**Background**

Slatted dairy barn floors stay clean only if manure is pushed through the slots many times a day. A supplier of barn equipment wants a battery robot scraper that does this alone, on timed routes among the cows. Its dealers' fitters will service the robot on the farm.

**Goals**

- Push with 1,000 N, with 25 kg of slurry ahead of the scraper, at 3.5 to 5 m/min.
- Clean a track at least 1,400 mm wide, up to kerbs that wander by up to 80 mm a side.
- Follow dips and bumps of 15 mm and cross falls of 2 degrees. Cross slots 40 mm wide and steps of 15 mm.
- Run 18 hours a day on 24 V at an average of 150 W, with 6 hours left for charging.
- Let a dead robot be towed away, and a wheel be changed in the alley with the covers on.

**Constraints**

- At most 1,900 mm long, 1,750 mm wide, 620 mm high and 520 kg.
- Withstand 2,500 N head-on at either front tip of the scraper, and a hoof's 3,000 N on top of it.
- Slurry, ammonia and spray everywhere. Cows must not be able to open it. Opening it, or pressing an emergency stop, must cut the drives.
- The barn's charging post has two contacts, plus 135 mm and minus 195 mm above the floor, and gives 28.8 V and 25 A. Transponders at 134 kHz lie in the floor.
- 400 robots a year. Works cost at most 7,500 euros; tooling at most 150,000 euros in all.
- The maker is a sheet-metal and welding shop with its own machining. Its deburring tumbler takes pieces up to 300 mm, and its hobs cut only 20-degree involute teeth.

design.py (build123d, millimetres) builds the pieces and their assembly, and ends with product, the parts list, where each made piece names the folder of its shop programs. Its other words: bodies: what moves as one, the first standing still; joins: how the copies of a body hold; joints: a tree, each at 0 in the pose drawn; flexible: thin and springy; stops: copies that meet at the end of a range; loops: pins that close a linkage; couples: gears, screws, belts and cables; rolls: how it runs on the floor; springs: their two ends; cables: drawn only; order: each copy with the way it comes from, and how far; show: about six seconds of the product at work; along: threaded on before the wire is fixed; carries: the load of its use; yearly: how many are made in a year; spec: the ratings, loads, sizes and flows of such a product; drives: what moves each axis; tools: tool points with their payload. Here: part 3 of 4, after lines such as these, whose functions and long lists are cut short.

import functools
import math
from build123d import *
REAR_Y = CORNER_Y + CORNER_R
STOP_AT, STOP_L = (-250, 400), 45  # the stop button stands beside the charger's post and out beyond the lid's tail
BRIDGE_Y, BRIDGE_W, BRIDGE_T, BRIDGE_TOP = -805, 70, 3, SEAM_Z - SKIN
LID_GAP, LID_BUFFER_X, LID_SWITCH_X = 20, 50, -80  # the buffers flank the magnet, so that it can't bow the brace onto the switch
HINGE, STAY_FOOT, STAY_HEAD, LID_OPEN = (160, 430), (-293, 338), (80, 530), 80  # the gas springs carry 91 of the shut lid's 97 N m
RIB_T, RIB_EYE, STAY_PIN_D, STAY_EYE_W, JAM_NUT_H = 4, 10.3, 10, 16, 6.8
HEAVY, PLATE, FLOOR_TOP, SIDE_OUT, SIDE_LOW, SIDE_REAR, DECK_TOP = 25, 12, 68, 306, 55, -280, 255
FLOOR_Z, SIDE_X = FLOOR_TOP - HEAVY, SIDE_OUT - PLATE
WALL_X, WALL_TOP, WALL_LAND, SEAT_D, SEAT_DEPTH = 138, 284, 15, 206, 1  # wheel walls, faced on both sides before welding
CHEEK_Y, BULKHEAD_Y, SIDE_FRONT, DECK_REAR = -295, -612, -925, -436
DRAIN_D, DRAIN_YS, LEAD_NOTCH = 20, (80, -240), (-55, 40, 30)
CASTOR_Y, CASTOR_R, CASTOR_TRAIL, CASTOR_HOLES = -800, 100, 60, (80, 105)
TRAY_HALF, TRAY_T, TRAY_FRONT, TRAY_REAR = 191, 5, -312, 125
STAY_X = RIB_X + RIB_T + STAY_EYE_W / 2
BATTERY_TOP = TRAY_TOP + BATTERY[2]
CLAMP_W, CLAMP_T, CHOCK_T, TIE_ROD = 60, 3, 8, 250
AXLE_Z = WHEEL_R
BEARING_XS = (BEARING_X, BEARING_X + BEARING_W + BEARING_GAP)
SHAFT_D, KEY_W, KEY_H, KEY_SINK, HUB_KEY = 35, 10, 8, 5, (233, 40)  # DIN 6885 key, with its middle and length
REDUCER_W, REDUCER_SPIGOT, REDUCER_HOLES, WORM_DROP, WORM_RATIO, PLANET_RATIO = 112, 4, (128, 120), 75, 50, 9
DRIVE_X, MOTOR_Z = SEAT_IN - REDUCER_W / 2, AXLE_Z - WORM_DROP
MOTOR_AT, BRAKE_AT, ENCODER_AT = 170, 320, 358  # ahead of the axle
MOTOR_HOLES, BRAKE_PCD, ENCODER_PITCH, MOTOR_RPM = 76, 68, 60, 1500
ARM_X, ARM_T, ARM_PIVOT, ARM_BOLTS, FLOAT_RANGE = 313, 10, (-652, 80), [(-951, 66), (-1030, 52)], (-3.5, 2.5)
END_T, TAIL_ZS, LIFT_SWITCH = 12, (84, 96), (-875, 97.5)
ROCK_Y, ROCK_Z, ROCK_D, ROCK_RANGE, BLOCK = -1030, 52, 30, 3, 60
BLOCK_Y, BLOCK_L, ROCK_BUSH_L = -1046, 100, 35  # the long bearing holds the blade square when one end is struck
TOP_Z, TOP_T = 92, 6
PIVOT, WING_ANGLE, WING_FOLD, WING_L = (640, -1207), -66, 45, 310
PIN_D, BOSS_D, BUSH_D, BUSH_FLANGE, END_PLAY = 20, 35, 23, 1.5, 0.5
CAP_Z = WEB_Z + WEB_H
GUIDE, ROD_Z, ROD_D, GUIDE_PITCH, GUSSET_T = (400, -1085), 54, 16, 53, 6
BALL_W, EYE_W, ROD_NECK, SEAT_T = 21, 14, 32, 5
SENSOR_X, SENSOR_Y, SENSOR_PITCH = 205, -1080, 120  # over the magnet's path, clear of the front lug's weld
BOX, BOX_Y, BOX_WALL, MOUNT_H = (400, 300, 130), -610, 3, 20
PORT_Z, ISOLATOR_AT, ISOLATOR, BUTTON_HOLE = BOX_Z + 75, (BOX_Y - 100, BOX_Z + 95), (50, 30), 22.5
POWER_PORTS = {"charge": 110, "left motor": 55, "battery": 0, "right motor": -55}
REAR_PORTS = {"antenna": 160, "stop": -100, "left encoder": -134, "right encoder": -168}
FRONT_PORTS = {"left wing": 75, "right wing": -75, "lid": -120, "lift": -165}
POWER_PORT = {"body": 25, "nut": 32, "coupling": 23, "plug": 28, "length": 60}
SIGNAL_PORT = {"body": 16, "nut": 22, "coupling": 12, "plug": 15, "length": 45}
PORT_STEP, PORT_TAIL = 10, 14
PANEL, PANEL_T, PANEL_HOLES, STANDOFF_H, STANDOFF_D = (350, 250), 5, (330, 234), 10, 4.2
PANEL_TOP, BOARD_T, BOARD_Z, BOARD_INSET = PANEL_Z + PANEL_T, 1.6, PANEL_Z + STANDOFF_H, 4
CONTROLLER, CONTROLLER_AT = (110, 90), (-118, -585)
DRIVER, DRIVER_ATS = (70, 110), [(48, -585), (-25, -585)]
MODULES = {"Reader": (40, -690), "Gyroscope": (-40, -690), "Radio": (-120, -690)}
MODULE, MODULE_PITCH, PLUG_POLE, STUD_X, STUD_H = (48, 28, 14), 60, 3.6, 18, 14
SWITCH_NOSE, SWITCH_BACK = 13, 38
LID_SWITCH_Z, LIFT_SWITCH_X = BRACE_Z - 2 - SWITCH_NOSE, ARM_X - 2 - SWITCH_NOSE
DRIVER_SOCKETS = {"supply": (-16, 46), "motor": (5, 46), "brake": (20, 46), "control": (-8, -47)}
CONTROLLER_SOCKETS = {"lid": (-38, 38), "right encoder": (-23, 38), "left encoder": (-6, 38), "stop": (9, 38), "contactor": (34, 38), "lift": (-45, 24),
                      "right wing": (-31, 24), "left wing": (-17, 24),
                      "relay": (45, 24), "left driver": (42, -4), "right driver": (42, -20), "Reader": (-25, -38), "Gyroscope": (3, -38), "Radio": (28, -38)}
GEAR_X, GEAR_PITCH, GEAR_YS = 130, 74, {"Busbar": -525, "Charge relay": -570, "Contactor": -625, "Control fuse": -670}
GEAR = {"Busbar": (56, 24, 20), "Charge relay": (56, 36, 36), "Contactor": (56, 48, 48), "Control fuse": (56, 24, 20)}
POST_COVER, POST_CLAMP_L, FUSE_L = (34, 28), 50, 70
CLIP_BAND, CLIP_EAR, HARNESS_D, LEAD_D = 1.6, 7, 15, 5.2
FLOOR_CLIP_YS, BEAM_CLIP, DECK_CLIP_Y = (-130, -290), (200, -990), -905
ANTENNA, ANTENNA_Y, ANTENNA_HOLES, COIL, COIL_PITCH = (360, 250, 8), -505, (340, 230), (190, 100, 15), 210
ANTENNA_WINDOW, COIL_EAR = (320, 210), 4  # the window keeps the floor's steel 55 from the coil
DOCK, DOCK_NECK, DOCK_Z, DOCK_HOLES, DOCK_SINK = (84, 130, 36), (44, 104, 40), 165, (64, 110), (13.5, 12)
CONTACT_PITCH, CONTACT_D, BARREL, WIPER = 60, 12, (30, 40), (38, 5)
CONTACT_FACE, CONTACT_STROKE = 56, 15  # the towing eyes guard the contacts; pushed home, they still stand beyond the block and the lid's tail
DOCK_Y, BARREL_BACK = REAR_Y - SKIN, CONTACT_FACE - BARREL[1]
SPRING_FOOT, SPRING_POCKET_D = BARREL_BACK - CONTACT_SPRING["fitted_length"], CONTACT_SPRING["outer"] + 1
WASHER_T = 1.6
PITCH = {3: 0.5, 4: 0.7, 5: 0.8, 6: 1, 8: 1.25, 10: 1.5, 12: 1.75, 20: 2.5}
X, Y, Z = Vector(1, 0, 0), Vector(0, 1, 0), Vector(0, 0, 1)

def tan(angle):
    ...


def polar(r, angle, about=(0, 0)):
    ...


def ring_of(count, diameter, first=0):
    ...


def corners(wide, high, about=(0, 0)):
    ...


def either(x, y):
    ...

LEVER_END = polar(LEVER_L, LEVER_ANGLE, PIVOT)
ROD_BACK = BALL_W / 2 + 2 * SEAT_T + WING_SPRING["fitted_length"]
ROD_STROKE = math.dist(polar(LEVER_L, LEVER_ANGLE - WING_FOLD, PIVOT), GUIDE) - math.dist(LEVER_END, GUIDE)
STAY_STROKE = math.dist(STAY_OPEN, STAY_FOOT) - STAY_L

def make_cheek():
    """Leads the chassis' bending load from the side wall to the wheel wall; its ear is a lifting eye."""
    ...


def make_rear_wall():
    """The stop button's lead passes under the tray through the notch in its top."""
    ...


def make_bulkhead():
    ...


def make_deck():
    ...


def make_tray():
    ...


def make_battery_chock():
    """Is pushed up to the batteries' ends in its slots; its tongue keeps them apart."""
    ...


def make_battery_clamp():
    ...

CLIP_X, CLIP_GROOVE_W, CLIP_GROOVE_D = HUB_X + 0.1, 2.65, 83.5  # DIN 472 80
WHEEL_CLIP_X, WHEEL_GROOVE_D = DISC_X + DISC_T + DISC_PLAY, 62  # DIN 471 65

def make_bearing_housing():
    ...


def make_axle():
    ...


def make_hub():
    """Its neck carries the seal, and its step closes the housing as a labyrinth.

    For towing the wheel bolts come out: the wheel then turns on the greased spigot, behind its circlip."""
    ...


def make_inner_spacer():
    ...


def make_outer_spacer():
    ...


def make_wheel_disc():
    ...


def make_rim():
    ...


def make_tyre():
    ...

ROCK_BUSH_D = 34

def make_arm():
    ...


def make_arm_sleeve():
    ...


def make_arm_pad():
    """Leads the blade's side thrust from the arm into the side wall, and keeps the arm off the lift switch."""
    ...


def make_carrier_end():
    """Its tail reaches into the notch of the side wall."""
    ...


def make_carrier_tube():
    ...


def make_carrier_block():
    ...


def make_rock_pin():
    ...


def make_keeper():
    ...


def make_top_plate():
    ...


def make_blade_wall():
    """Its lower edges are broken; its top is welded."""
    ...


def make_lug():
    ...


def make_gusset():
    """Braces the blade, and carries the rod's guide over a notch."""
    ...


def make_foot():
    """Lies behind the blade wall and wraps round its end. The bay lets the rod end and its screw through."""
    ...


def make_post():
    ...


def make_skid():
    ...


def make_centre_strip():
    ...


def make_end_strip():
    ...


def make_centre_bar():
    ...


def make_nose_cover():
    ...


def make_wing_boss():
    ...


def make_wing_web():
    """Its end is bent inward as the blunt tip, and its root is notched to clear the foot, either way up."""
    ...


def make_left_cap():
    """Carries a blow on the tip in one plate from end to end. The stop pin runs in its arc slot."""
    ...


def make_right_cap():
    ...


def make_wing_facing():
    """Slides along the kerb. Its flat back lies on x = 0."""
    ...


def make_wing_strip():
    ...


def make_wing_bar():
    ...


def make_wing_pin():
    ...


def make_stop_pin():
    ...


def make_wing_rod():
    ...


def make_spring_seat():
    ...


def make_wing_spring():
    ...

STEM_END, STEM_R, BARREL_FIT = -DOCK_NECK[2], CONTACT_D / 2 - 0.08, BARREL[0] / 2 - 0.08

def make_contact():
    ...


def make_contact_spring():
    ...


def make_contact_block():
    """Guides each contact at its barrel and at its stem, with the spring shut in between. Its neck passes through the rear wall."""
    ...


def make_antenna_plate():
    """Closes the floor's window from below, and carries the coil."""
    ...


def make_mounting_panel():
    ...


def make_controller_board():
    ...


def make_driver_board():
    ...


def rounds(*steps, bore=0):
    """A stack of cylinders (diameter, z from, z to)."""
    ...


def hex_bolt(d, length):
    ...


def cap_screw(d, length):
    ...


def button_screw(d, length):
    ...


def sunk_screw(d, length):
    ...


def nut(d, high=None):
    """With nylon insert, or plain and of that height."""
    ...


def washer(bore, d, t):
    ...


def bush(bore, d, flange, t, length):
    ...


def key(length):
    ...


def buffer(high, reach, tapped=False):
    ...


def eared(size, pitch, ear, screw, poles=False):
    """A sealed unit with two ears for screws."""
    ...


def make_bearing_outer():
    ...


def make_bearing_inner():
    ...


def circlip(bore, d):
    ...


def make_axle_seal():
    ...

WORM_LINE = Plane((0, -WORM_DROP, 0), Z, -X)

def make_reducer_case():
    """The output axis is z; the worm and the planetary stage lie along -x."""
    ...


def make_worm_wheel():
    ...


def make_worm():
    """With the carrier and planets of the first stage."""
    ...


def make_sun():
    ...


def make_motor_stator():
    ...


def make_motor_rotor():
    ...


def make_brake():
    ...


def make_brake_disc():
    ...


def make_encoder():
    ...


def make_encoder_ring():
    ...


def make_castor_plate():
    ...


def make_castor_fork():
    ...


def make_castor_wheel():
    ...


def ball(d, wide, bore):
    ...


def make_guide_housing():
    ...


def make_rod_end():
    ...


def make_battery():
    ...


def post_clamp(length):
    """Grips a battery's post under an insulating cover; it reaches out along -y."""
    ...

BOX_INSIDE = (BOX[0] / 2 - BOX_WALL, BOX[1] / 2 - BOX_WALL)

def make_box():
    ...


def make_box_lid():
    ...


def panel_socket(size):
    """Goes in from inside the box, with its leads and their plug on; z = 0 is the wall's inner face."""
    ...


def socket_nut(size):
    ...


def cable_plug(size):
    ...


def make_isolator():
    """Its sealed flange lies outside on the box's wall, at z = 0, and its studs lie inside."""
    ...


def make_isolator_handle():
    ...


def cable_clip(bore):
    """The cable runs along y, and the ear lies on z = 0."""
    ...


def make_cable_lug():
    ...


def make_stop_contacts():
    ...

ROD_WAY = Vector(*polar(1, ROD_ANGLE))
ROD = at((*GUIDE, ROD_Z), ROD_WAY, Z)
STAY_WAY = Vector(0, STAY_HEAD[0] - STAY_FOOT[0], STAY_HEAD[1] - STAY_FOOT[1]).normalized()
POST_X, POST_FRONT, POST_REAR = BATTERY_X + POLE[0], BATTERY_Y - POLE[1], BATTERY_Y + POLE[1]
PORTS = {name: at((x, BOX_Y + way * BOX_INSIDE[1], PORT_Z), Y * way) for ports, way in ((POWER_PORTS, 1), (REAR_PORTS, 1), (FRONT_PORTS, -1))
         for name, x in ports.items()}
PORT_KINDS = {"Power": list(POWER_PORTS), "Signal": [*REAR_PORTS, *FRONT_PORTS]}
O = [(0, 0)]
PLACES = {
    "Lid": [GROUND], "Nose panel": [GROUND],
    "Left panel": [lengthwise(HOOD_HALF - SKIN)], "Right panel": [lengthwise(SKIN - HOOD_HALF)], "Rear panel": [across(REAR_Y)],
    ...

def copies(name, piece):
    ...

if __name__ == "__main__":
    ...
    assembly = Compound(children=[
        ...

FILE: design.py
        *copies("Cheek", make_cheek()),  # Cheek
        *copies("Rear wall", make_rear_wall()),  # Rear wall
        *copies("Bulkhead", make_bulkhead()),  # Bulkhead
        *copies("Deck", make_deck()),  # Deck
        *copies("Castor plate", make_castor_plate()),  # Castor plate
        *copies("Castor fork", make_castor_fork()),  # Castor fork
        *copies("Castor wheel", make_castor_wheel()),  # Castor wheel
        *copies("Castor screw", hex_bolt(10, 35)),  # Castor screw
        *copies("Castor nut", nut(10)),  # Castor nut
        *copies("Tray", make_tray()),  # Tray
        *copies("Tray screw", cap_screw(6, 25)),  # Tray screw
        *copies("Battery chock", make_battery_chock()),  # Battery chock
        *copies("Tray nut", nut(8)),  # Tray nut
        *copies("Battery", make_battery()),  # Battery
        *copies("Fuse", post_clamp(FUSE_L)),  # Fuse
        *copies("Post clamp", post_clamp(POST_CLAMP_L)),  # Post clamp
        *copies("Battery clamp", make_battery_clamp()),  # Battery clamp
        *copies("Clamp nut", nut(8)),  # Clamp nut
        *copies("Tie rod", rounds((8, -TIE_ROD, 0))),  # Tie rod
        *copies("Tie rod nut", nut(8, JAM_NUT_H)),  # Tie rod nut
        *copies("Reducer case", make_reducer_case()),  # Reducer case
        *copies("Worm wheel", make_worm_wheel()),  # Worm wheel
        *copies("Worm", make_worm()),  # Worm
        *copies("Sun", make_sun()),  # Sun
        *copies("Motor stator", make_motor_stator()),  # Motor stator
        *copies("Motor rotor", make_motor_rotor()),  # Motor rotor
        *copies("Brake", make_brake()),  # Brake
        *copies("Brake disc", make_brake_disc()),  # Brake disc
        *copies("Encoder", make_encoder()),  # Encoder
        *copies("Encoder ring", make_encoder_ring()),  # Encoder ring
        *copies("Motor screw", cap_screw(6, 16)),  # Motor screw
        *copies("Brake screw", cap_screw(4, 45)),  # Brake screw
        *copies("Encoder screw", cap_screw(3, 10)),  # Encoder screw
        *copies("Bearing housing", make_bearing_housing()),  # Bearing housing
        *copies("Axle", make_axle()),  # Axle
        *copies("Hub", make_hub()),  # Hub
        *copies("Bearing outer", make_bearing_outer()),  # Bearing outer
        *copies("Bearing inner", make_bearing_inner()),  # Bearing inner
        *copies("Inner spacer", make_inner_spacer()),  # Inner spacer
        *copies("Outer spacer", make_outer_spacer()),  # Outer spacer
        *copies("Circlip", circlip(72, CLIP_GROOVE_D)),  # Circlip
        *copies("Axle seal", make_axle_seal()),  # Axle seal
        *copies("Hub key", key(HUB_KEY[1])),  # Hub key
        *copies("Flange screw", cap_screw(10, 35)),  # Flange screw
        *copies("Reducer screw", cap_screw(10, 40)),  # Reducer screw
        *copies("Hub washer", washer(21, 44, 4)),  # Hub washer
        *copies("Hub nut", nut(20)),  # Hub nut
        *copies("Wheel disc", make_wheel_disc()),  # Wheel disc
        *copies("Rim", make_rim()),  # Rim
        *copies("Tyre", make_tyre()),  # Tyre
        *copies("Wheel circlip", circlip(WHEEL_GROOVE_D, 74)),  # Wheel circlip
        *copies("Wheel washer", washer(13, 24, 2.5)),  # Wheel washer
        *copies("Wheel bolt", hex_bolt(12, 35)),  # Wheel bolt
        *copies("Arm", make_arm()),  # Arm

        *copies("Arm bush", bush(PIN_D, BUSH_D, 30, BUSH_FLANGE, ARM_T)),  # Arm bush
        *copies("Arm sleeve", make_arm_sleeve()),  # Arm sleeve
        *copies("Pivot washer", washer(10.5, 30, 2.5)),  # Pivot washer
        *copies("Pivot screw", button_screw(10, 50)),  # Pivot screw
        *copies("Pivot nut", nut(10)),  # Pivot nut
        *copies("Arm screw", button_screw(10, 20)),  # Arm screw
        *copies("Arm pad", make_arm_pad()),  # Arm pad
        *copies("Pad screw", sunk_screw(5, 16)),  # Pad screw
        *copies("Lift switch", rounds((12, -SWITCH_NOSE, SWITCH_BACK))),  # Lift switch
        *copies("Lift switch nut", nut(12, 6)),  # Lift switch nut
        *copies("Plug", hex_bolt(12, 8)),  # Plug
        *copies("Carrier end", make_carrier_end()),  # Carrier end
        *copies("Carrier tube", make_carrier_tube()),  # Carrier tube
        *copies("Carrier block", make_carrier_block()),  # Carrier block
        *copies("Rock bush", bush(ROCK_D, ROCK_BUSH_D, 42, 2, ROCK_BUSH_L)),  # Rock bush
        *copies("Rock buffer", buffer(10, 15)),  # Rock buffer
        *copies("Buffer nut", nut(6)),  # Buffer nut
        *copies("Rock pin", make_rock_pin()),  # Rock pin
        *copies("Keeper", make_keeper()),  # Keeper
        *copies("Keeper screw", hex_bolt(8, 16)),  # Keeper screw
        *copies("Top plate", make_top_plate()),  # Top plate
        *copies("Blade wall", make_blade_wall()),  # Blade wall
        *copies("Lug", make_lug()),  # Lug
        *copies("Gusset", make_gusset()),  # Gusset
        *copies("Foot", make_foot()),  # Foot
        *copies("Post", make_post()),  # Post
        *copies("Skid", make_skid()),  # Skid
        *copies("Skid screw", cap_screw(8, 16)),  # Skid screw
        *copies("Centre strip", make_centre_strip()),  # Centre strip
        *copies("Centre bar", make_centre_bar()),  # Centre bar
        *copies("Bar bolt", hex_bolt(8, 25)),  # Bar bolt
        *copies("End strip", make_end_strip()),  # End strip
        *copies("Strip washer", washer(8.4, 24, 2)),  # Strip washer
        *copies("Strip bolt", hex_bolt(8, 20)),  # Strip bolt
        *copies("Nose cover", make_nose_cover()),  # Nose cover
        *copies("Cover washer", washer(5.3, 15, 1.2)),  # Cover washer
        *copies("Cover screw", button_screw(5, 10)),  # Cover screw
        *copies("Wing boss", make_wing_boss()),  # Wing boss
        *copies("Wing bush", bush(PIN_D, BUSH_D, 30, BUSH_FLANGE, 20)),  # Wing bush
        *copies("Wing web", make_wing_web()),  # Wing web
        *copies("Left cap", make_left_cap()),  # Left cap
        *copies("Right cap", make_right_cap()),  # Right cap
        *copies("Wing facing", make_wing_facing()),  # Wing facing
        *copies("Wing strip", make_wing_strip()),  # Wing strip
        *copies("Wing bar", make_wing_bar()),  # Wing bar
        *copies("Wing screw", cap_screw(8, 40)),  # Wing screw
        *copies("Wing washer", washer(8.4, 16, WASHER_T)),  # Wing washer
        *copies("Wing nut", nut(8)),  # Wing nut
        *copies("Wing pin", make_wing_pin()),  # Wing pin
        *copies("Stop pin", make_stop_pin()),  # Stop pin
        *copies("Pin screw", button_screw(8, 16)),  # Pin screw
        *copies("Stop screw", button_screw(8, 16)),  # Stop screw
        *copies("Guide housing", make_guide_housing()),  # Guide housing
        *copies("Guide ball", ball(28, BALL_W, ROD_D + 0.1)),  # Guide ball
        *copies("Guide screw", cap_screw(6, 25)),  # Guide screw
        *copies("Guide nut", nut(6)),  # Guide nut
        *copies("Wing rod", make_wing_rod()),  # Wing rod
        *copies("Spring seat", make_spring_seat()),  # Spring seat
        *copies("Wing spring", make_wing_spring()),  # Wing spring
        *copies("Rod magnet", washer(10.5, 32, 6)),  # Rod magnet
        *copies("Rod bolt", hex_bolt(10, 20)),  # Rod bolt
        *copies("Rod end", make_rod_end()),  # Rod end
        *copies("Rod end ball", ball(19, EYE_W, 10.05)),  # Rod end ball
        *copies("Rod nut", nut(10, 5)),  # Rod nut
        *copies("Eye screw", cap_screw(10, 40)),  # Eye screw
        *copies("Eye spacer", washer(10.5, 16, CAP_Z - ROD_Z - EYE_W / 2)),  # Eye spacer
        *copies("Wing sensor", eared((104, 24, 16), SENSOR_PITCH, 3, 4)),  # Wing sensor
        *copies("Sensor screw", cap_screw(4, 8)),  # Sensor screw
        *copies("Box mount", buffer(MOUNT_H, 10, tapped=True)),  # Box mount
        *copies("Mount seal", washer(6.7, 11, 1)),  # Mount seal
        *copies("Mount screw", cap_screw(6, 10)),  # Mount screw
        *copies("Box", make_box()),  # Box
        *copies("Box lid", make_box_lid()),  # Box lid
        *copies("Box screw", cap_screw(4, 30)),  # Box screw
        *copies("Power socket", panel_socket(POWER_PORT)),  # Power socket
        *copies("Power socket nut", socket_nut(POWER_PORT)),  # Power socket nut
        *copies("Power plug", cable_plug(POWER_PORT)),  # Power plug
        *copies("Signal socket", panel_socket(SIGNAL_PORT)),  # Signal socket
        *copies("Signal socket nut", socket_nut(SIGNAL_PORT)),  # Signal socket nut
        *copies("Signal plug", cable_plug(SIGNAL_PORT)),  # Signal plug
        *copies("Harness clip", cable_clip(HARNESS_D)),  # Harness clip
        *copies("Beam clip", cable_clip(LEAD_D)),  # Beam clip
        *copies("Deck clip", cable_clip(LEAD_D)),  # Deck clip
        *copies("Harness clip screw", button_screw(4, 6)),  # Harness clip screw
        *copies("Beam clip screw", button_screw(4, 6)),  # Beam clip screw
        *copies("Deck clip screw", button_screw(4, 6)),  # Deck clip screw
        *copies("Mounting panel", make_mounting_panel()),  # Mounting panel
        *copies("Panel screw", cap_screw(4, 12)),  # Panel screw
        *copies("Standoff", washer(3, STANDOFF_D, STANDOFF_H)),  # Standoff
        *copies("Board screw", button_screw(3, 6)),  # Board screw
        *copies("Controller board", make_controller_board()),  # Controller board
        *copies("Driver board", make_driver_board()),  # Driver board
        *copies("Reader", eared(MODULE, MODULE_PITCH, 3, 3)),  # Reader
        *copies("Gyroscope", eared(MODULE, MODULE_PITCH, 3, 3)),  # Gyroscope
        *copies("Radio", eared(MODULE, MODULE_PITCH, 3, 3)),  # Radio
        *copies("Module screw", button_screw(3, 6)),  # Module screw
        *copies("Busbar", eared(GEAR["Busbar"], GEAR_PITCH, 4, 5, poles=True)),  # Busbar
        *copies("Isolator", make_isolator()),  # Isolator
        *copies("Isolator handle", make_isolator_handle()),  # Isolator handle
        *copies("Isolator nut", socket_nut({"body": ISOLATOR[0], "nut": 56})),  # Isolator nut
        *copies("Contactor", eared(GEAR["Contactor"], GEAR_PITCH, 4, 5, poles=True)),  # Contactor
        *copies("Charge relay", eared(GEAR["Charge relay"], GEAR_PITCH, 4, 5, poles=True)),  # Charge relay
        *copies("Control fuse", eared(GEAR["Control fuse"], GEAR_PITCH, 4, 5, poles=True)),  # Control fuse
        *copies("Gear screw", cap_screw(5, 10)),  # Gear screw
        *copies("Stop button", rounds((22, -14, 0), (60, 0, 3), (28, 3, STOP_L - 12), (40, STOP_L - 12, STOP_L))),  # Stop button
        *copies("Stop contacts", make_stop_contacts()),  # Stop contacts
        *copies("Antenna plate", make_antenna_plate()),  # Antenna plate
        *copies("Coil", eared(COIL, COIL_PITCH, COIL_EAR, 6)),  # Coil
        *copies("Coil screw", button_screw(6, 25)),  # Coil screw
        *copies("Coil nut", nut(6)),  # Coil nut
        *copies("Antenna washer", washer(6.4, 18, WASHER_T)),  # Antenna washer
        *copies("Antenna screw", button_screw(6, 20)),  # Antenna screw
        *copies("Contact block", make_contact_block()),  # Contact block
        *copies("Block washer", washer(6.4, 12, WASHER_T)),  # Block washer
        *copies("Block screw", cap_screw(6, 40)),  # Block screw
        *copies("Contact", make_contact()),  # Contact
        *copies("Contact spring", make_contact_spring()),  # Contact spring
        *copies("Wiper", washer(2 * BARREL_FIT, WIPER[0] + 0.04, WIPER[1])),  # Wiper
        *copies("Cable lug", make_cable_lug()),  # Cable lug
        *copies("Contact nut", nut(8)),  # Contact nut
    ])


# ---- The product

SIDES = (("left", 1), ("right", -1))


def every(*names):
    return [f"{name}-{k + 1}" for name in names for k in range(len(PLACES[name]))]


def own(side, *names):
    """The copies on one side."""
    return [copy for name in names for copy in (every(name)[: len(PLACES[name]) // 2] if side > 0 else every(name)[len(PLACES[name]) // 2 :])]


def one(side, name, k=0):
    return own(side, name)[k]


def cap(side):
    return "Left cap-1" if side > 0 else "Right cap-1"


def panel(side):
    return "Left panel-1" if side > 0 else "Right panel-1"


def sided(side, point):
    x, y, z = point
    return [side * x, y, z]


def along_rod(side, z):
    return sided(side, (ROD * Pos(0, 0, z)).position)


def made(material, finish, *names):
    return {name: {"folder": name.lower().replace(" ", "_"), "material": material, "finish": finish} for name in names}


def standard(size, *names):
    return {name: {"bought": size, "material": "stainless steel 304", "finish": "stainless steel"} for name in names}


def unit(sold_as, finish, material, grams, *threads):
    return {"bought": sold_as, "finish": finish, "material": material, "grams": grams, **({"threads": list(threads)} if threads else {})}


def thread(male, d, start, end, pitch=None):
    return {"male": male, "d": d, "pitch": pitch or PITCH[d], "from": list(start), "to": list(end)}


def tapped(d, points, z0, z1, plane=Plane.XY, pitch=None):
    return [thread(False, d, plane.from_local_coords((*p, z0)), plane.from_local_coords((*p, z1)), pitch) for p in points]


def stud(d, z0, z1, pitch=None):
    return thread(True, d, (0, 0, z0), (0, 0, z1), pitch)


def put(names, way=None, travel=100):
    return {"put": [names] if isinstance(names, str) else names, **({"from": list(way), "travel": travel} if way is not None else {})}


def led(names, *moves):
    return {"put": [names] if isinstance(names, str) else names, "path": [list(m) for m in moves]}


def fit(names, travel=60):
    """Each copy comes along its own z."""
    ways = {}
    for copy in names:
        name, _, k = copy.rpartition("-")
        ways.setdefault(tuple(round(v, 4) for v in Plane(PLACES[name][int(k) - 1]).z_dir), []).append(copy)
    return [put(group, way, travel) for way, group in ways.items()]


def group(name, *steps):
    return {"group": name, "steps": list(steps)}


def drive_steps(name, s):
    return [
        group(f"{name} gearmotor", put(own(s, "Reducer case", "Worm wheel", "Worm", "Sun")), put(own(s, "Motor stator", "Motor rotor"), -Y),
              *fit(own(s, "Motor screw"), 250),
              put(own(s, "Brake", "Brake disc"), -Y), *fit(own(s, "Brake screw")), put(own(s, "Encoder", "Encoder ring"), -Y), *fit(own(s, "Encoder screw"))),
        led(f"@{name} gearmotor", -X * s * 42, Z * 300), *fit(own(s, "Reducer screw"), 200)]


def axle_steps(name, s):
    out = X * s
    return [
        group(f"{name} axle", put(own(s, "Bearing housing")), put([one(s, "Bearing outer"), one(s, "Bearing inner")], out),
              put(own(s, "Outer spacer", "Inner spacer"), out),
              put([one(s, "Bearing outer", 1), one(s, "Bearing inner", 1)], out), put(own(s, "Circlip"), out), put(own(s, "Axle"), -out, 200),
              led(own(s, "Hub key"), Y * 7, out * 100), put(own(s, "Axle seal"), out)),
        put(f"@{name} axle", out, 300), *fit(own(s, "Flange screw"), 200), put(own(s, "Hub"), out, 150), put(own(s, "Hub washer"), out),
        put(own(s, "Hub nut"), out)]


def wheel_steps(name, s):
    """With the robot jacked up, a wheel goes in under the shell's arch, up, and onto its hub."""
    out = X * s
    return [
        group(f"{name} wheel", put(own(s, "Wheel disc")), put(own(s, "Rim"), out), {"put": own(s, "Tyre"), "in_place": "poured"}),
        led(f"@{name} wheel", out * 31, -Z * 98, out * 150), *fit(own(s, "Wheel circlip")), *fit(own(s, "Wheel washer")), *fit(own(s, "Wheel bolt"))]


def wing_steps(name, s):
    outward, rod = Vector(*sided(s, (*polar(1, WING_ANGLE + 90), 0))), Vector(*sided(s, ROD_WAY))
    return [
        group(f"{name} wing", put(own(s, "Wing boss")), put(own(s, "Wing web"), Z), put(cap(s), Z), *fit(own(s, "Wing bush")),
              put(own(s, "Wing facing"), outward), put(own(s, "Wing strip"), -Z), *fit(own(s, "Wing washer")), *fit(own(s, "Wing screw")),
              put(own(s, "Wing bar"), -outward), *fit(own(s, "Wing nut"))),
        put(f"@{name} wing", X * s, 200), put(own(s, "Wing pin", "Stop pin"), -Z, 120), *fit(own(s, "Pin screw", "Stop screw")),
        put(own(s, "Wing sensor"), -Z), *fit(own(s, "Sensor screw"), 100),
        group(f"{name} spring rod", put(own(s, "Wing rod")), put(own(s, "Guide housing", "Guide ball"), rod, 200), put(one(s, "Spring seat"), -rod, 260),
              put(own(s, "Wing spring"), -rod, 260), put(one(s, "Spring seat", 1), -rod), put(own(s, "Rod magnet"), -rod), put(own(s, "Rod bolt"), -rod),
              group(f"{name} rod end", put(own(s, "Rod end", "Rod end ball")), put(own(s, "Rod nut"), -rod)), put(f"@{name} rod end", rod)),
        put(f"@{name} spring rod", -Z, 120), *[led(screw, X * 28 * s, -Z * 100) for screw in own(s, "Guide screw")],
        *[led(locknut, -X * 12 * s, -Z * 100) for locknut in own(s, "Guide nut")], put(own(s, "Eye spacer"), Y, 150), *fit(own(s, "Eye screw")),
        put(own(s, "Skid"), -Z), *fit(own(s, "Skid screw")), put(own(s, "End strip"), -Z, 100), *fit(own(s, "Strip washer"), 40),
        *fit(own(s, "Strip bolt"), 40)]


def arm_steps(name, s):
    return [group(f"{name} arm", put(own(s, "Arm")), *fit(own(s, "Arm bush")), put(own(s, "Arm sleeve"), -X * s)),
            led(f"@{name} arm", X * s * 20, -Z * 120), *fit(own(s, "Arm screw"), 40)]


ORDER = [
    put("Floor-1"), put(every("Wheel wall"), Z, 250), put("Rear wall-1", Y), *[put(own(s, "Cheek"), X * s, 200) for _, s in SIDES], put("Bulkhead-1", Z, 250),
    *[put(own(s, "Side wall"), X * s) for _, s in SIDES], put("Deck-1", Z), put(every("Castor plate", "Castor fork", "Castor wheel"), -Z, 260),
    *fit(every("Castor screw")), *[led(own(s, "Castor nut"), -Z * 20, X * s * 60, -Z * 250) for _, s in SIDES],
    group("antenna", put("Antenna plate-1"), put("Coil-1", Z), *fit(every("Antenna washer")[:2]), *fit(every("Coil screw")), *fit(every("Coil nut"))),
    put("@antenna", -Z), *fit(every("Antenna washer")[2:]), *fit(every("Antenna screw")),
    led("Lift switch-1", X * 30, -Z * 120), led("Lift switch nut-1", X * 50, -Z * 120), led("Plug-1", -X * 30, -Z * 120),
    *fit(every("Arm pad")), *fit(every("Pad screw")),
    *[step for name, s in SIDES for step in axle_steps(name, s)], *[step for name, s in SIDES for step in drive_steps(name, s)],
    group("contacts", put("Contact block-1"), *fit(every("Wiper")), *fit(every("Contact spring"), 100), *fit(every("Contact"), 100), *fit(every("Cable lug")),
          *fit(every("Contact nut"))),
    put("@contacts", Y), *fit(every("Block washer")), *fit(every("Block screw")),
    *[step for name in ("Harness clip", "Deck clip") for step in fit(every(name), 220) + fit(every(f"{name} screw"), 220)], *fit(every("Box mount")),
    group("electronics", put("Mounting panel-1"), put(every("Standoff"), -Z), put(every("Controller board", "Driver board", *MODULES, *GEAR), Z),
          *fit(every("Board screw", "Module screw", "Gear screw"))),
    group("box", put("Box-1"), put("@electronics", Z, 150), *fit(every("Panel screw"), 150),
          *[led(every(f"{kind} socket")[k], Plane(PORTS[name]).z_dir * -25, Z * 100) for kind, names in PORT_KINDS.items() for k, name in enumerate(names)],
          *fit(every("Power socket nut", "Signal socket nut")), put(every("Isolator", "Isolator handle"), X), led("Isolator nut-1", -X * 50, Z * 100)),
    put("@box", Z), *fit(every("Mount seal"), 150), *fit(every("Mount screw"), 150), put("Box lid-1", Z), *fit(every("Box screw")),
    *fit(every("Power plug", "Signal plug"), 80),
    group("carrier", put("Carrier block-1"), *fit(every("Carrier tube")), *[put(own(s, "Carrier end"), X * s) for _, s in SIDES], *fit(every("Rock bush"))),
    group("rock pin", put("Rock pin-1"), put("Keeper-1", Y)),
    group("scraper", put("Top plate-1"), put(every("Blade wall", "Lug"), -Z), put(every("Gusset", "Foot"), -Z), put(every("Post"), -Z),
          *fit(every("Rock buffer")), *fit(every("Buffer nut")), *fit(every("Beam clip")), *fit(every("Beam clip screw")),
          *[step for name, s in SIDES for step in wing_steps(name, s)], put("Centre strip-1", -Z), put("Centre bar-1", -Z), *fit(every("Bar bolt"), 100),
          put("Nose cover-1", Z), *fit(every("Cover washer"), 150), *fit(every("Cover screw"), 150), put("@carrier", -Z), put("@rock pin", Y, 120),
          *fit(every("Keeper screw"))),
    put("@scraper", -Y, 400), *[step for name, s in SIDES for step in arm_steps(name, s)],
    *fit(every("Pivot washer")), *fit(every("Pivot screw")), *[led(own(s, "Pivot nut"), -X * s * 25, -Z * 100) for _, s in SIDES],
    group("shell", put("Nose panel-1"), *[put(panel(s), X * s) for _, s in SIDES], put("Rear panel-1", Y), put("Bridge-1", -Z, 350),
          put(every("Shell bracket"), -Z, 200),
          put(every("Lid gasket"), Z), *fit(every("Lid buffer", "Catch magnet", "Lid switch")), *fit(every("Lid switch nut", "Bridge nut"))),
    put("@shell", Z, 400), *fit(every("Shell washer"), 250), *fit(every("Shell screw"), 250), *fit(every("Rear screw")),
    put("Stop button-1", Y), led("Stop contacts-1", -Y * 13, Z * 200), *[step for name, s in SIDES for step in wheel_steps(name, s)],
    group("tray", put("Tray-1"), put(every("Battery chock"), Z), *fit(every("Tie rod")), *fit(every("Tray nut")), *fit(every("Tie rod nut"), 260),
          *fit(every("Stay foot nut")), *[put(own(s, "Gas tube", "Gas rod"), X * s) for _, s in SIDES], *fit(every("Stay foot screw"))),
    put("@tray", Z, 250), *fit(every("Tray screw"), 250),
    put(every("Battery"), Z, 250), put("Battery clamp-1", Z), *fit(every("Clamp nut")), *fit(every("Post clamp", "Fuse")),
    group("lid", put("Lid-1"), put(every("Lid rib"), -Z), put("Lid brace-1", -Z), *[led(own(s, "Lid flange"), -X * s * 30, -Z * 50) for _, s in SIDES],
          *fit(every("Catch plate")), led("Catch nut-1", Z * 12, Y * 80, -Z * 100)),
    put("@lid", Z, 200), led(every("Hinge washer"), -Z * 8, Y * 60),
    *[step for _, s in SIDES for step in (led(own(s, "Hinge screw"), X * s * 28, -Z * 8, Y * 60), led(own(s, "Hinge nut"), -X * s * 15, -Z * 8, Y * 60))],
    *[step for _, s in SIDES for step in (led(own(s, "Stay head screw"), -X * s * 60, Y * 72, -Z * 130, Y * 60),
                                          led(own(s, "Stay head nut"), X * s * 15, -Z * 50, Y * 70, -Z * 50, Y * 60))],
]

# Welds are MAG fillets on the chassis and wheels, TIG on stainless; the hood's seams are ground flush and brushed.
# Screws in metal that have no locknut or jam nut go in with medium threadlocker. The chassis is galvanised under its paint.
JOINS = [["Floor-1", name, "weld"] for name in every("Wheel wall", "Side wall", "Cheek", "Rear wall", "Bulkhead")]
JOINS += [["Deck-1", "Bulkhead-1", "weld"], ["Rock pin-1", "Keeper-1", "weld"]]
JOINS += [["Top plate-1", name, "weld"] for name in every("Blade wall", "Lug", "Gusset", "Post")]
JOINS += [["Blade wall-1", name, "weld"] for name in every("Gusset", "Foot")]
JOINS += [["Carrier block-1", name, "press"] for name in every("Rock bush")] + [["Mounting panel-1", name, "press"] for name in every("Standoff")]
JOINS += [["Contact block-1", name, "press"] for name in every("Wiper")]
JOINS += [[f"Battery-{k}", name, "clamp"] for k, name in zip((1, 2, 1, 2), every("Fuse", "Post clamp"))]
for _, s in SIDES:
    JOINS += [[one(s, a), one(s, b), "weld"] for a, b in (("Cheek", "Wheel wall"), ("Cheek", "Side wall"), ("Wheel disc", "Rim"),
        ("Carrier tube", "Carrier end"), ("Wing boss", "Wing web"))]
    JOINS += [[one(s, "Foot"), name, "weld"] for name in own(s, "Post")]
    JOINS += [[a, one(s, b), "weld"] for a, b in (("Rear wall-1", "Wheel wall"), ("Bulkhead-1", "Side wall"), ("Deck-1", "Side wall"),
        ("Carrier block-1", "Carrier tube"), ("Lid-1", "Lid rib"), ("Lid-1", "Lid flange"), ("Lid brace-1", "Lid rib"), (cap(s), "Wing web"),
        (cap(s), "Wing boss"))]
    JOINS += [[panel(s), name, "weld"] for name in ["Nose panel-1", "Rear panel-1", "Bridge-1", *own(s, "Shell bracket")]]
    JOINS += [[panel(s), one(s, "Lid gasket"), "glue"], [one(s, "Tyre"), one(s, "Rim"), "overmould"]]
    JOINS += [[name, one(s, host), "press"] for host, names in (("Axle", ["Bearing inner"]), ("Bearing housing", ["Axle seal"]), ("Arm", ["Arm bush"]),
        ("Wing boss", ["Wing bush"])) for name in own(s, *names)]
    JOINS += [[name, one(s, "Motor rotor"), "press"] for name in own(s, "Sun", "Brake disc", "Encoder ring")]

BODIES = {
    "frame": ["Floor-1"], "castor fork": ["Castor fork-1"], "castor wheel": ["Castor wheel-1"], "isolator": ["Isolator handle-1"],
    "lid": every("Lid", "Lid rib", "Lid flange", "Lid brace", "Catch plate", "Catch nut", "Stay head screw", "Stay head nut"),
    "carrier": every("Arm", "Arm bush", "Arm screw", "Carrier end", "Carrier tube", "Carrier block", "Rock bush"),
    "beam": every("Top plate", "Blade wall", "Lug", "Gusset", "Foot", "Post", "Skid", "Skid screw", "Centre strip", "Centre bar", "Bar bolt", "End strip",
                  "Strip washer", "Strip bolt", "Nose cover", "Cover washer", "Cover screw",
                  "Rock pin", "Keeper", "Keeper screw", "Wing pin", "Stop pin", "Pin screw", "Stop screw", "Guide housing", "Guide screw", "Guide nut",
                  "Wing sensor", "Sensor screw", "Rock buffer", "Buffer nut", "Beam clip", "Beam clip screw"),
}
JOINTS = [
    {"name": "castor swivel", "type": "hinge", "on": "frame", "moves": "castor fork", "at": [0, CASTOR_Y, DECK_TOP - PLATE - 22], "axis": [0, 0, 1]},
    {"name": "castor wheel", "type": "hinge", "on": "castor fork", "moves": "castor wheel", "at": [0, CASTOR_Y + CASTOR_TRAIL, CASTOR_R], "axis": [1, 0, 0]},
    # The blade lies on its skids by its own weight, and follows the floor's dips, bumps and cross fall.
    {"name": "float", "type": "hinge", "on": "frame", "moves": "carrier", "at": [0, *ARM_PIVOT], "axis": [-1, 0, 0], "range": list(FLOAT_RANGE),
     "holds_by": "load"},
    {"name": "rocking", "type": "hinge", "on": "carrier", "moves": "beam", "at": [0, ROCK_Y, ROCK_Z], "axis": [0, 1, 0], "range": [-ROCK_RANGE, ROCK_RANGE],
     "holds_by": "load"},
    # The lid has no handle for a cow to lift: a flat lever in the front seam frees it from its magnet. Its weight shuts it, and the gas springs hold it open.
    {"name": "lid", "type": "hinge", "on": "frame", "moves": "lid", "at": [0, *HINGE], "axis": [-1, 0, 0], "range": [0, LID_OPEN],
     "holds_by": ["Gas tube-1", "Gas rod-1"]},
    {"name": "isolator", "type": "hinge", "on": "frame", "moves": "isolator", "at": [BOX[0] / 2, *ISOLATOR_AT], "axis": [1, 0, 0], "range": [0, 90],
     "after": {"lid": LID_OPEN}, "holds_by": ["Isolator-1", "Isolator handle-1"]},
]
STOPS = [
    *[{"joint": "float", "at": end, "between": ["Carrier end-1", "Side wall-1"]} for end in FLOAT_RANGE],
    *[{"joint": "rocking", "at": s * ROCK_RANGE, "between": own(s, "Rock buffer", "Carrier tube")} for _, s in SIDES],
    {"joint": "lid", "at": 0, "between": ["Lid brace-1", "Lid buffer-1"]}, {"joint": "lid", "at": LID_OPEN, "between": ["Gas tube-1", "Gas rod-1"]},
]
LOOPS, COUPLES, SPRINGS, DRIVES = [], [], [], []
for name, s in SIDES:
    wheel, worm, rotor, wing, guide, rod = [f"{name} {part}" for part in ("wheel", "worm", "rotor", "wing", "guide", "rod")]
    gas_rod, gas_tube = f"{name} gas rod", f"{name} gas tube"
    BODIES |= {
        wheel: own(s, "Axle", "Worm wheel", "Bearing inner", "Inner spacer", "Hub key", "Hub", "Hub washer", "Hub nut", "Wheel disc", "Rim", "Tyre",
                   "Wheel circlip", "Wheel washer", "Wheel bolt"),
        gas_rod: own(s, "Gas rod"), gas_tube: own(s, "Gas tube"), worm: own(s, "Worm"), rotor: own(s, "Motor rotor", "Sun", "Brake disc", "Encoder ring"),
        wing: [cap(s), *own(s, "Wing boss", "Wing bush", "Wing web", "Wing facing", "Wing strip", "Wing bar", "Wing screw", "Wing washer", "Wing nut",
                            "Eye screw", "Eye spacer", "Rod end ball")],
        guide: own(s, "Guide ball", "Wing spring") + [one(s, "Spring seat")],
        rod: own(s, "Wing rod", "Rod magnet", "Rod bolt", "Rod end", "Rod nut") + [one(s, "Spring seat", 1)]}
    JOINTS += [
        {"name": wheel, "type": "hinge", "on": "frame", "moves": wheel, "at": [s * BEARING_XS[1], 0, AXLE_Z], "axis": [1, 0, 0]},
        {"name": worm, "type": "hinge", "on": "frame", "moves": worm, "at": [s * DRIVE_X, 0, MOTOR_Z], "axis": [0, 1, 0]},
        {"name": rotor, "type": "hinge", "on": "frame", "moves": rotor, "at": [s * DRIVE_X, -BRAKE_AT, MOTOR_Z], "axis": [0, 1, 0]},
        {"name": wing, "type": "hinge", "on": "beam", "moves": wing, "at": sided(s, (*PIVOT, ROD_Z)), "axis": [0, 0, -s], "range": [0, WING_FOLD]},
        {"name": gas_rod, "type": "hinge", "on": "frame", "moves": gas_rod, "at": [s * STAY_X, *STAY_FOOT], "axis": [-1, 0, 0]},
        {"name": gas_tube, "type": "slide", "on": gas_rod, "moves": gas_tube, "at": [s * STAY_X, *STAY_FOOT], "axis": list(STAY_WAY),
         "range": [0, STAY_STROKE]},
        {"name": guide, "type": "hinge", "on": "beam", "moves": guide, "at": along_rod(s, 0), "axis": [0, 0, s]},
        {"name": rod, "type": "slide", "on": guide, "moves": rod, "at": along_rod(s, 0), "axis": sided(s, ROD_WAY), "range": [0, ROD_STROKE]}]
    STOPS += [{"joint": wing, "at": end, "between": [cap(s), one(s, piece)]} for end, piece in ((0, "Post"), (WING_FOLD, "Stop pin"))]
    STOPS += [{"joint": gas_tube, "at": STAY_STROKE, "between": own(s, "Gas tube", "Gas rod")}]
    LOOPS += [{"between": [rod, wing], "at": sided(s, (*LEVER_END, ROD_Z)), "axis": [0, 0, 1]},
              {"between": [gas_tube, "lid"], "at": [s * STAY_X, *STAY_HEAD], "axis": [1, 0, 0]}]
    COUPLES += [{"follows": worm, "drive": wheel, "ratio": WORM_RATIO, "between": own(s, "Worm", "Worm wheel"), "unit": True},
                {"follows": rotor, "drive": worm, "ratio": PLANET_RATIO, "between": own(s, "Sun", "Worm"), "unit": True}]
    SPRINGS += [{"copy": one(s, "Wing spring"), "from": [rod, along_rod(s, SEAT_T - ROD_BACK)], "to": [guide, along_rod(s, -BALL_W / 2 - SEAT_T)]}]
    # The motor's 1.05 N m gives 236 N m at the wheel with half lost in the gears; each driver's comparator cuts at 9.5 A, which is the peak.
    DRIVES += [{"joint": wheel, "by": own(s, "Motor stator", "Motor rotor"), "rated": 150, "peak": 250, "speed": 6 * MOTOR_RPM / (WORM_RATIO * PLANET_RATIO),
                "brake": True}]
for name, s in (("plus contact", 1), ("minus contact", -1)):
    z = DOCK_Z - s * CONTACT_PITCH / 2
    BODIES[name] = own(s, "Contact", "Cable lug", "Contact nut")
    JOINTS += [{"name": name, "type": "slide", "on": "frame", "moves": name, "at": [0, DOCK_Y, z], "axis": [0, -1, 0], "range": [0, CONTACT_STROKE]}]
    STOPS += [{"joint": name, "at": end, "between": [one(s, piece), "Contact block-1"]} for end, piece in ((0, "Cable lug"), (CONTACT_STROKE, "Contact"))]
    SPRINGS += [{"copy": one(s, "Contact spring"), "from": ["frame", [0, DOCK_Y + SPRING_FOOT, z]], "to": [name, [0, DOCK_Y + BARREL_BACK, z]]}]


def cable(d, colour, *way):
    """Straight runs between the corners (x, y, z) or (x, y, z, body), with bends of four diameters where there is room."""
    points, through = [Vector(q[:3]) for q in way], []
    legs = [b - a for a, b in zip(points, points[1:])]
    reach = [0, *[4 * d * tan(a.get_angle(b) / 2) for a, b in zip(legs, legs[1:])], 0]
    share = [min(1, 0.98 * leg.length / max(a + b, 1)) for leg, a, b in zip(legs, reach, reach[1:])]
    for k, (q, point) in enumerate(zip(way, points)):
        back = reach[k] * min(share[max(k - 1, 0) : k + 1])
        for leg, step in [(legs[k - 1], -back)] * (k > 0) + [(leg, back) for leg in legs[k : k + 1]]:
            through.append([q[3] if len(q) > 3 else "frame", [round(v, 2) for v in point + leg.normalized() * step], [round(v, 4) for v in leg.normalized()]])
    return {"d": d, "finish": f"{colour} rubber", "through": through}


def above(point, z):
    return (point[0], point[1], z)


def hoop(start, z, end):
    return [start, above(start, z), above(end, z), end]


def pole(name, way):
    return (GEAR_X + STUD_X * way, GEAR_YS[name], PANEL_TOP + GEAR[name][2] + STUD_H)


def isolator(way, lead=0):
    """The battery's stud (1) or the load's (-1), or a place so far in front of it."""
    return (BOX_INSIDE[0] - ISOLATOR[1] - STUD_H - lead, ISOLATOR_AT[0] + STUD_X * way, ISOLATOR_AT[1])


def controller(name):
    return (CONTROLLER_AT[0] + CONTROLLER_SOCKETS[name][0], CONTROLLER_AT[1] + CONTROLLER_SOCKETS[name][1], BOARD_Z + BOARD_T)


def driver(k, name, aside=0):
    return (DRIVER_ATS[k][0] + DRIVER_SOCKETS[name][0] + aside, DRIVER_ATS[k][1] + DRIVER_SOCKETS[name][1], BOARD_Z + BOARD_T)


def module(name, aside):
    return (MODULES[name][0] + aside, MODULES[name][1], PANEL_TOP + MODULE[2])


def port(name, z, aside=0):
    """A place on the axis of a socket in the box's wall, so far outward."""
    return tuple((Pos(aside, 0, 0) * PORTS[name] * Pos(0, 0, z)).position)


def to_plug(name, z, aside=0):
    """From that height into the back of a plug."""
    end = PORT_STEP + (POWER_PORT if name in POWER_PORTS else SIGNAL_PORT)["length"]
    corner = port(name, end + (38 if name in POWER_PORTS else 25), aside)
    return [above(corner, z), corner, port(name, end, aside)]


def from_socket(name, lead=20, aside=0):
    return [port(name, -PORT_TAIL, aside), port(name, -PORT_TAIL - lead, aside)]


def onto(point, z):
    return [above(point, z), point]


def on_floor(x, rise, rear, front):
    """Through the clips between the motors."""
    return [(x, y, FLOOR_TOP + CLIP_BAND + HARNESS_D / 2 + rise) for y in (rear, front)]


def over_deck(name):
    """Round the deck's front edge, through a clip and up to the plug."""
    rise = to_plug(name, DECK_TOP + CLIP_DROP)
    return [(FRONT_PORTS[name], SIDE_FRONT - 22, DECK_TOP + CLIP_DROP + z) for z in (-40, 0)] + rise


def plug(name, along, z, lead=0):
    """On the inner side of a relay, or so far in front of it."""
    return (GEAR_X - GEAR[name][0] / 2 - lead, GEAR_YS[name] + along, PANEL_TOP + z)


CLAMP_Z, CLAMP_REACH, FUSE_REACH = BATTERY_TOP + POST_COVER[1] / 2, POST_CLAMP_L - POST_COVER[0] / 2, FUSE_L - POST_COVER[0] / 2
PLUS_Z, MINUS_Z, TERMINAL_Z = DOCK_Z - CONTACT_PITCH / 2, DOCK_Z + CONTACT_PITCH / 2, MOTOR_Z + 48
LUG_END, CLIP_DROP, TWIN = DOCK_Y + STEM_END - 22, CLIP_BAND + LEAD_D / 2, 4.5
DROP_Y, STOP_LEAD_Y, NOTCH_Z = TRAY_FRONT - 18, REAR_Y - 9, WALL_TOP - 22

# Rails
#   Battery, 24 V 40 A: two 12 V gel batteries in series, with covered posts and the fuse on the plus post; in 10 mm2 to the box, on two pins a pole.
#     Inside the box plus goes to the isolator, and minus to the busbar. Every other stud lies inside the box too.
#   Drive, 24 V 9 A a motor: from the isolator through the contactor to both driver boards, in 6 mm2. Each board has a 15 A fuse and 1 A for its brake,
#     and cuts each pulse at 9.5 A, at starting and at stall too.
#   Control, 24 V 1 A: from behind the isolator through the 3 A fuse to the contactor's plug, and on in its four-core cable to the controller.
#   Logic, 5 V 1 A: from the controller's converter, for encoders, wing sensors, reader, gyroscope and radio.
#   Charge, 28.8 V 25 A: from the rear contacts through the charge relay to the battery's side of the isolator. The controller closes the relay
#     once it senses the dock's voltage; with the isolator off the controller is dead, and the relay open.
# Loads and inputs; each lead from outside ends in a keyed plug at the box's wall
#   Each motor and its brake: driver board J2 and J3, one four-core cable that forks at both ends. Each driver takes its orders at J4.
#   Encoders: controller J6 and J7. Wing sensors: J8 and J9. Lift switch: J5. Antenna: reader, then J12. Radio: J13. Gyroscope: J14.
#   Stop button (J2) and lid switch (J3) lie in series with the contactor's coil (J1): either cuts the drives, and the brakes close.
#   Charge relay: coil and sense wire at J4.
#   No 24 V lead fits another socket of the controller: J1 is a JST VH of four pins and J4 of three, J3 a PH of four and J5 of three, J2 the only XH of two.
#   The M23 plugs have three codings, for battery, charge and motors, so none fits another kind's socket. A driver's J1 is a male XT60, and J2 a female.
#   The M12 plugs have 24 V on pin 1, ground on pin 3 and 5 V on pin 5, so a sensor in the wrong socket never gets the other supply.
CABLES = [
    cable(7, "red", *[(x, POST_REAR, CLAMP_Z + z) for x, z in ((POST_X - CLAMP_REACH, 0), (80, 0), (45, 16), (-45, 16), (-80, 0), (CLAMP_REACH - POST_X, 0))]),
    *[cable(7, colour, (s * POST_X, POST_FRONT - reach, CLAMP_Z), (s * POST_X, DROP_Y, CLAMP_Z), (s * POST_X, DROP_Y, 470), *to_plug("battery", 410, s * TWIN))
      for colour, s, reach in (("red", 1, FUSE_REACH), ("black", -1, CLAMP_REACH))],
    cable(7, "red", *[(14, y, PLUS_Z, "plus contact") for y in (LUG_END, 30)], *on_floor(3.6, -1, -30, DROP_Y), (3.6, DROP_Y, 190),
          (POWER_PORTS["charge"] + TWIN, DROP_Y, 250), *to_plug("charge", 0, TWIN)[1:]),
    cable(7, "black", *[(14, y, MINUS_Z, "minus contact") for y in (LUG_END, 30)], *on_floor(-3.6, -1, -60, DROP_Y), (-3.6, DROP_Y, 195),
          (POWER_PORTS["charge"] - TWIN, DROP_Y, 255), *to_plug("charge", 0, -TWIN)[1:]),

    cable(5, "yellow", *[(x, STOP_LEAD_Y, STOP_AT[1]) for x in (STOP_AT[0] + 20, LEAD_NOTCH[0])], *[(LEAD_NOTCH[0], y, NOTCH_Z) for y in (STOP_LEAD_Y, 95)],
          (0, 95, NOTCH_Z), (0, -40, NOTCH_Z), *on_floor(0, 4.2, -95, DROP_Y + 10), (0, DROP_Y + 10, 200), (REAR_PORTS["stop"], DROP_Y, 245),
          *to_plug("stop", 300)),
    cable(5, "yellow", *[(LID_SWITCH_X, BRIDGE_Y, LID_SWITCH_Z - SWITCH_BACK - z) for z in (0, 20)], *to_plug("lid", LID_SWITCH_Z - SWITCH_BACK - 20)),
    cable(5, "grey", *[(x, *LIFT_SWITCH) for x in (SWITCH_BACK - LIFT_SWITCH_X, -225)], *over_deck("lift")),
    cable(5, "black", *[(80, ANTENNA_Y + 35, FLOOR_Z + z) for z in (COIL[2], 70)], *to_plug("antenna", 230)),

    cable(7, "red", *from_socket("battery", 25, TWIN), (60, -600, 405), isolator(1, 60), isolator(1)),
    cable(7, "black", *from_socket("battery", 25, -TWIN), (-TWIN, -502, 400), *onto(pole("Busbar", 1), 400)),
    cable(6, "red", *from_socket("charge", 20, TWIN), (GEAR_X, -525, 380), *onto(pole("Charge relay", -1), 380)),
    cable(6, "black", *from_socket("charge", 20, -TWIN), *onto(pole("Busbar", -1), PORT_Z)),
    cable(6, "red", pole("Charge relay", 1), above(pole("Charge relay", 1), 407), above(isolator(1, 45), 407), isolator(1, 45), isolator(1)),
    cable(7, "red", isolator(-1), isolator(-1, 80), above(isolator(-1, 80), 415), *onto(pole("Contactor", 1), 415)),
    cable(3, "red", *hoop(pole("Contactor", 1), 372, pole("Control fuse", 1))),
    cable(3, "red", *onto(pole("Control fuse", -1), 342)[::-1], (88, -670, 342), plug("Contactor", -12, 36, 14), plug("Contactor", -12, 36)),
    cable(3, "black", plug("Contactor", 12, 36), plug("Contactor", 12, 36, 14), (88, -545, 342), *onto(pole("Busbar", -1), 342)),
    cable(6, "red", *hoop(pole("Contactor", -1), 380, driver(0, "supply", PLUG_POLE))),
    cable(6, "black", *onto(pole("Busbar", -1), 372)[::-1], (40, -505, 372), *onto(driver(0, "supply", -PLUG_POLE), 372)),
    *[cable(4.5, colour, *hoop(driver(0, "supply", way * PLUG_POLE), z, (-4, -600, z))[:3], *onto(driver(1, "supply", way * PLUG_POLE), z))
      for colour, way, z in (("red", 1, 338), ("black", -1, 344))],
    cable(5, "grey", plug("Contactor", 0, 40), plug("Contactor", 0, 40, 20), (50, -625, 362), *onto(controller("contactor"), 362)),
    cable(5, "grey", plug("Charge relay", 0, 28), plug("Charge relay", 0, 28, 20), (60, -570, 354), *onto(controller("relay"), 354)),
    cable(5, "black", *from_socket("antenna"), (175, -550, 400), (120, -640, 395), *onto(module("Reader", 12), 345)),
    *[cable(4, "grey", *from_socket(name), *onto(controller(name), PORT_Z)) for name in PORT_KINDS["Signal"] if name != "antenna"],
    *[cable(3, "grey", *hoop(controller(name), 322 + 4 * k, module(name, -12))) for k, name in enumerate(MODULES)],
]
for k, (name, s) in enumerate(SIDES):
    x, lead_x = s * DRIVE_X, s * BEAM_CLIP[0]
    rise = to_plug(f"{name} motor", 280)
    CABLES += [
        cable(8, "black", (x + 10, 9 - BRAKE_AT, TERMINAL_Z), (x + 10, rise[0][1], TERMINAL_Z), (x + 10, rise[0][1], 225), *rise),
        cable(6, "black", *from_socket(f"{name} motor"), *onto(driver(k, "motor"), PORT_Z)),
        cable(2.4, "black", *hoop(driver(k, "motor"), 325, driver(k, "brake"))),
        cable(4, "black", (x - s * 17, 27 - BRAKE_AT, MOTOR_Z + 44), (x - s * 32, 27 - BRAKE_AT, MOTOR_Z + 44), (x - s * 32, -BRAKE_AT - 18, MOTOR_Z + 44),
              (x - s * 32, -BRAKE_AT - 18, MOTOR_Z + 24)),
        cable(5, "grey", *[(x, -ENCODER_AT - y, MOTOR_Z + z) for y, z in ((26, 0), (55, 0), (55, 50))], *to_plug(f"{name} encoder", 250)),
        cable(5, "grey", *[(lead_x, y, TOP_Z - CLIP_DROP, "beam") for y in (SENSOR_Y + 12, -960)], (lead_x + s * 40, -965, 150), *over_deck(f"{name} wing")),
        cable(4, "grey", *hoop(controller(f"{name} driver"), 342 - 6 * k, driver(k, "control")))]

STEEL, STAINLESS, BLUE = "mild steel S235", "stainless steel 304", "#2f78c4 paint"
REDUCER = "planetary and worm reducer 450:1, size 75, hollow shaft 35 with 25 teeth of module 1.25, 300 N m"
MOTOR = "permanent-magnet motor 24 V 165 W 1500 rpm IP66"
BRAKE = "spring-applied brake 24 V 10 W 2 N m IP66 with hand release"
ENCODER = "magnetic encoder, two channels, 5 V IP67"
WHEEL_BEARING = "ball bearing 6208-2RS 40 x 80 x 18"
SWIVEL_CASTOR = "heavy-duty swivel castor 200 x 50, 500 kg, stainless, sealed"
GAS_SPRING = "gas spring 8/19, stroke 220, 570 long, 300 N, damped, stainless, with eyes"
GUIDE_BEARING = "self-aligning polymer flange bearing 16"
ROD_END = "rod end M10 male, stainless, PTFE lined"
PROXIMITY = "inductive proximity switch M12 x 1, flush, range 4 mm on all metals (factor 1), PNP, 24 V 300 mA IP68"
MAIN_SWITCH = "battery isolator switch 24 V 100 A, quarter turn with detent, IP67"
CODINGS = "in three codings (battery, charge, motor)"
ENCLOSURE = "polycarbonate enclosure 400 x 300 x 150 IP66 with gasket"

product = {
    "name": "Robot scraper for slatted barn floors",
    "yearly": 400,
    "pieces": {
        **made(STAINLESS, "stainless steel", "Lid", "Nose panel", "Left panel", "Right panel", "Rear panel", "Shell bracket", "Bridge", "Lid rib", "Lid flange",
               "Lid brace", "Battery clamp", "Arm", "Arm sleeve", "Carrier end", "Carrier tube", "Carrier block", "Rock pin", "Keeper",
               "Blade wall", "Lug", "Gusset", "Foot", "Post", "Centre bar", "Wing boss", "Wing web", "Left cap", "Right cap", "Wing bar", "Wing pin",
               "Stop pin", "Wing rod", "Wing spring", "Contact spring"),
        **made("stainless steel 316LN (1.4429)", "stainless steel", "Top plate"),
        **made(STEEL, BLUE, "Floor", "Side wall", "Wheel wall", "Cheek", "Rear wall", "Bulkhead", "Deck", "Tray", "Battery chock"),
        **made(STEEL, "#6e4639 paint", "Wheel disc", "Rim"), **made(STEEL, "zinc steel", "Inner spacer", "Outer spacer"),
        **made("structural steel S355", "zinc steel", "Bearing housing"), **made("alloy steel 42CrMo4", "zinc steel", "Axle"),
        **made("steel C45", "#6e4639 paint", "Hub"),
        **made("wear steel 450 HB", "zinc steel", "Skid"), **made("rubber NR", "dark grey rubber", "Tyre"),
        **made("rubber NBR", "black rubber", "Centre strip", "End strip", "Wing strip"),
        **made("foam", "black foam", "Lid gasket"), **made("HDPE", "#3a3a3d plastic", "Nose cover"), **made("HDPE", "#b4b4b0 plastic", "Wing facing"),
        **made("PP", "#2f78c4 plastic", "Antenna plate"),
        **made("acetal (POM)", "black plastic", "Spring seat", "Contact block", "Arm pad"), **made("phosphor bronze", "nickel", "Contact"),
        **made("aluminium 5052-H32", "aluminium", "Mounting panel"), **made("FR4", "green plastic", "Controller board", "Driver board"),
        **standard("ISO7040 M10", "Castor nut", "Pivot nut"), **standard("ISO7040 M20", "Hub nut"),
        **standard("ISO7040 M6", "Bridge nut", "Buffer nut", "Guide nut", "Coil nut"),
        **standard("ISO7040 M8", "Tray nut", "Clamp nut", "Wing nut", "Contact nut", "Stay head nut"),
        **standard("ISO4017 M10x20", "Rod bolt"), **standard("ISO4017 M10x35", "Castor screw"), **standard("ISO4017 M12x35", "Wheel bolt"),
        **standard("ISO4017 M8x16", "Shell screw", "Keeper screw"), **standard("ISO4017 M8x20", "Strip bolt"), **standard("ISO4017 M8x25", "Bar bolt"),
        **standard("ISO4032 M6", "Catch nut"), **standard("ISO4032 M8", "Hinge nut", "Stay foot nut", "Tie rod nut"),
        **standard("ISO4035 M10", "Rod nut"), **standard("ISO4035 M12x1", "Lid switch nut", "Lift switch nut"),
        **standard("ISO4762 M10x35", "Flange screw"), **standard("ISO4762 M10x40", "Eye screw", "Reducer screw"),
        **standard("ISO4762 M3x10", "Encoder screw"), **standard("ISO4762 M4x12", "Panel screw"), **standard("ISO4762 M4x30", "Box screw"),
        **standard("ISO4762 M4x45", "Brake screw"), **standard("ISO4762 M4x8", "Sensor screw"), **standard("ISO4762 M5x10", "Gear screw"),
        **standard("ISO4762 M6x10", "Mount screw"), **standard("ISO4762 M6x16", "Motor screw"), **standard("ISO4762 M6x25", "Tray screw", "Guide screw"),
        **standard("ISO4762 M6x40", "Block screw"), **standard("ISO4762 M8x16", "Skid screw"), **standard("ISO4762 M8x40", "Wing screw"),
        **standard("ISO7045 M3x6", "Board screw", "Module screw"), **standard("ISO7089 M12", "Wheel washer"), **standard("ISO7089 M6", "Block washer"),
        **standard("ISO7089 M8", "Wing washer"), **standard("ISO7380 M10x20", "Arm screw"), **standard("ISO7380 M10x50", "Pivot screw"),
        **standard("ISO7380 M4x6", "Harness clip screw", "Beam clip screw", "Deck clip screw"), **standard("ISO7380 M5x10", "Cover screw"),
        **standard("ISO7380 M6x20", "Antenna screw"), **standard("ISO7380 M6x25", "Coil screw"), **standard("ISO7380 M8x12", "Rear screw"),
        **standard("ISO7380 M8x16", "Pin screw", "Stop screw"), **standard("ROD M8x250", "Tie rod"), **standard("ISO10642 M5x16", "Pad screw"),
        "Hinge washer": {"bought": "NYLON M10"}, "Standoff": {"bought": "STANDOFF M3x10"},
        **{name: unit("large washer ISO 7093 M8", "stainless steel", STAINLESS, 6) for name in ("Shell washer", "Strip washer")},
        "Antenna washer": unit("large washer ISO 7093 M6", "stainless steel", STAINLESS, 3),
        "Cover washer": unit("large washer ISO 7093 M5", "stainless steel", STAINLESS, 1.5),
        "Mount seal": unit("bonded seal M6 6.7 x 11 x 1", "stainless steel", STAINLESS, 0.5),
        "Pivot washer": unit("large washer ISO 7093 M10", "stainless steel", STAINLESS, 12),
        "Eye spacer": unit("spacer sleeve 10.5 x 16 x 15", "stainless steel", STAINLESS, 14),
        "Hub washer": unit("thick washer 21 x 44 x 4", "stainless steel", STAINLESS, 37),
        **{name: unit(f"shoulder screw ISO 7379 10 x {length}", "stainless steel", STAINLESS, 20 + length // 2, stud(8, 0, -13))
           for name, length in (("Hinge screw", 10), ("Stay foot screw", 16), ("Stay head screw", 20))},
        "Hub key": unit("parallel key DIN 6885 A 10 x 8 x 40", "steel", "steel C45", 24),
        "Circlip": {**unit("circlip DIN 472 80 x 2.5", "blackened steel", "spring steel", 22), "flexible": True},
        "Wheel circlip": {**unit("circlip DIN 471 65 x 2.5", "stainless steel", "stainless spring steel 301", 18), "flexible": True},
        "Axle seal": unit("cassette shaft seal 50 x 80 x 10", "black rubber", "rubber NBR", 60),
        "Bearing outer": unit(WHEEL_BEARING, "steel", "bearing steel 100Cr6", 250), "Bearing inner": unit(WHEEL_BEARING, "steel", "bearing steel 100Cr6", 120),
        "Reducer case": unit(REDUCER, "grey paint", "aluminium A380", 6200, *tapped(6, corners(MOTOR_HOLES, MOTOR_HOLES), MOTOR_AT, MOTOR_AT - 10, WORM_LINE),
                             *[t for way in (1, -1) for t in tapped(10, corners(*REDUCER_HOLES), way * REDUCER_W / 2, way * (REDUCER_W / 2 - 24))]),
        "Worm wheel": unit(REDUCER, "bronze", "phosphor bronze", 3200), "Worm": unit(REDUCER, "steel", "case-hardening steel 16MnCr5", 1200),
        "Sun": unit(REDUCER, "steel", "case-hardening steel 16MnCr5", 90),
        "Motor stator": unit(MOTOR, "black paint", STEEL, 3100, *tapped(4, ring_of(3, BRAKE_PCD, 30), BRAKE_AT, BRAKE_AT - 10)),
        "Motor rotor": unit(MOTOR, "copper", "steel C45", 1500),
        "Brake": unit(BRAKE, "zinc steel", STEEL, 900, *tapped(3, either(ENCODER_PITCH / 2, 0), ENCODER_AT, ENCODER_AT - 9)),
        "Brake disc": unit(BRAKE, "dark grey plastic", STEEL, 60),
        "Encoder": unit(ENCODER, "black plastic", "PA6-GF30", 60), "Encoder ring": unit(ENCODER, "dark grey plastic", "PA6", 10),
        "Castor plate": unit(SWIVEL_CASTOR, "stainless steel", STAINLESS, 1100), "Castor fork": unit(SWIVEL_CASTOR, "stainless steel", STAINLESS, 2000),
        "Castor wheel": unit(SWIVEL_CASTOR, "dark grey plastic", "PA6", 1200),
        "Arm bush": unit("flanged polymer bush 20 x 23 x 11.5", "black plastic", "acetal (POM)", 2),
        "Wing bush": unit("flanged polymer bush 20 x 23 x 21.5", "black plastic", "acetal (POM)", 4),
        "Rock bush": unit("flanged polymer bush 30 x 34 x 37", "black plastic", "acetal (POM)", 12),
        "Rock buffer": unit("rubber buffer 25 x 10 M6 x 15", "black rubber", "rubber NBR", 14, stud(6, 0, -15)),
        "Lid buffer": unit("rubber buffer 25 x 20 M6 x 15", "black rubber", "rubber NBR", 20, stud(6, 0, -15)),
        "Box mount": unit("rubber mount 25 x 20 M6 male and female", "black rubber", "rubber NBR", 26, stud(6, 0, -10), *tapped(6, O, MOUNT_H, MOUNT_H - 10)),
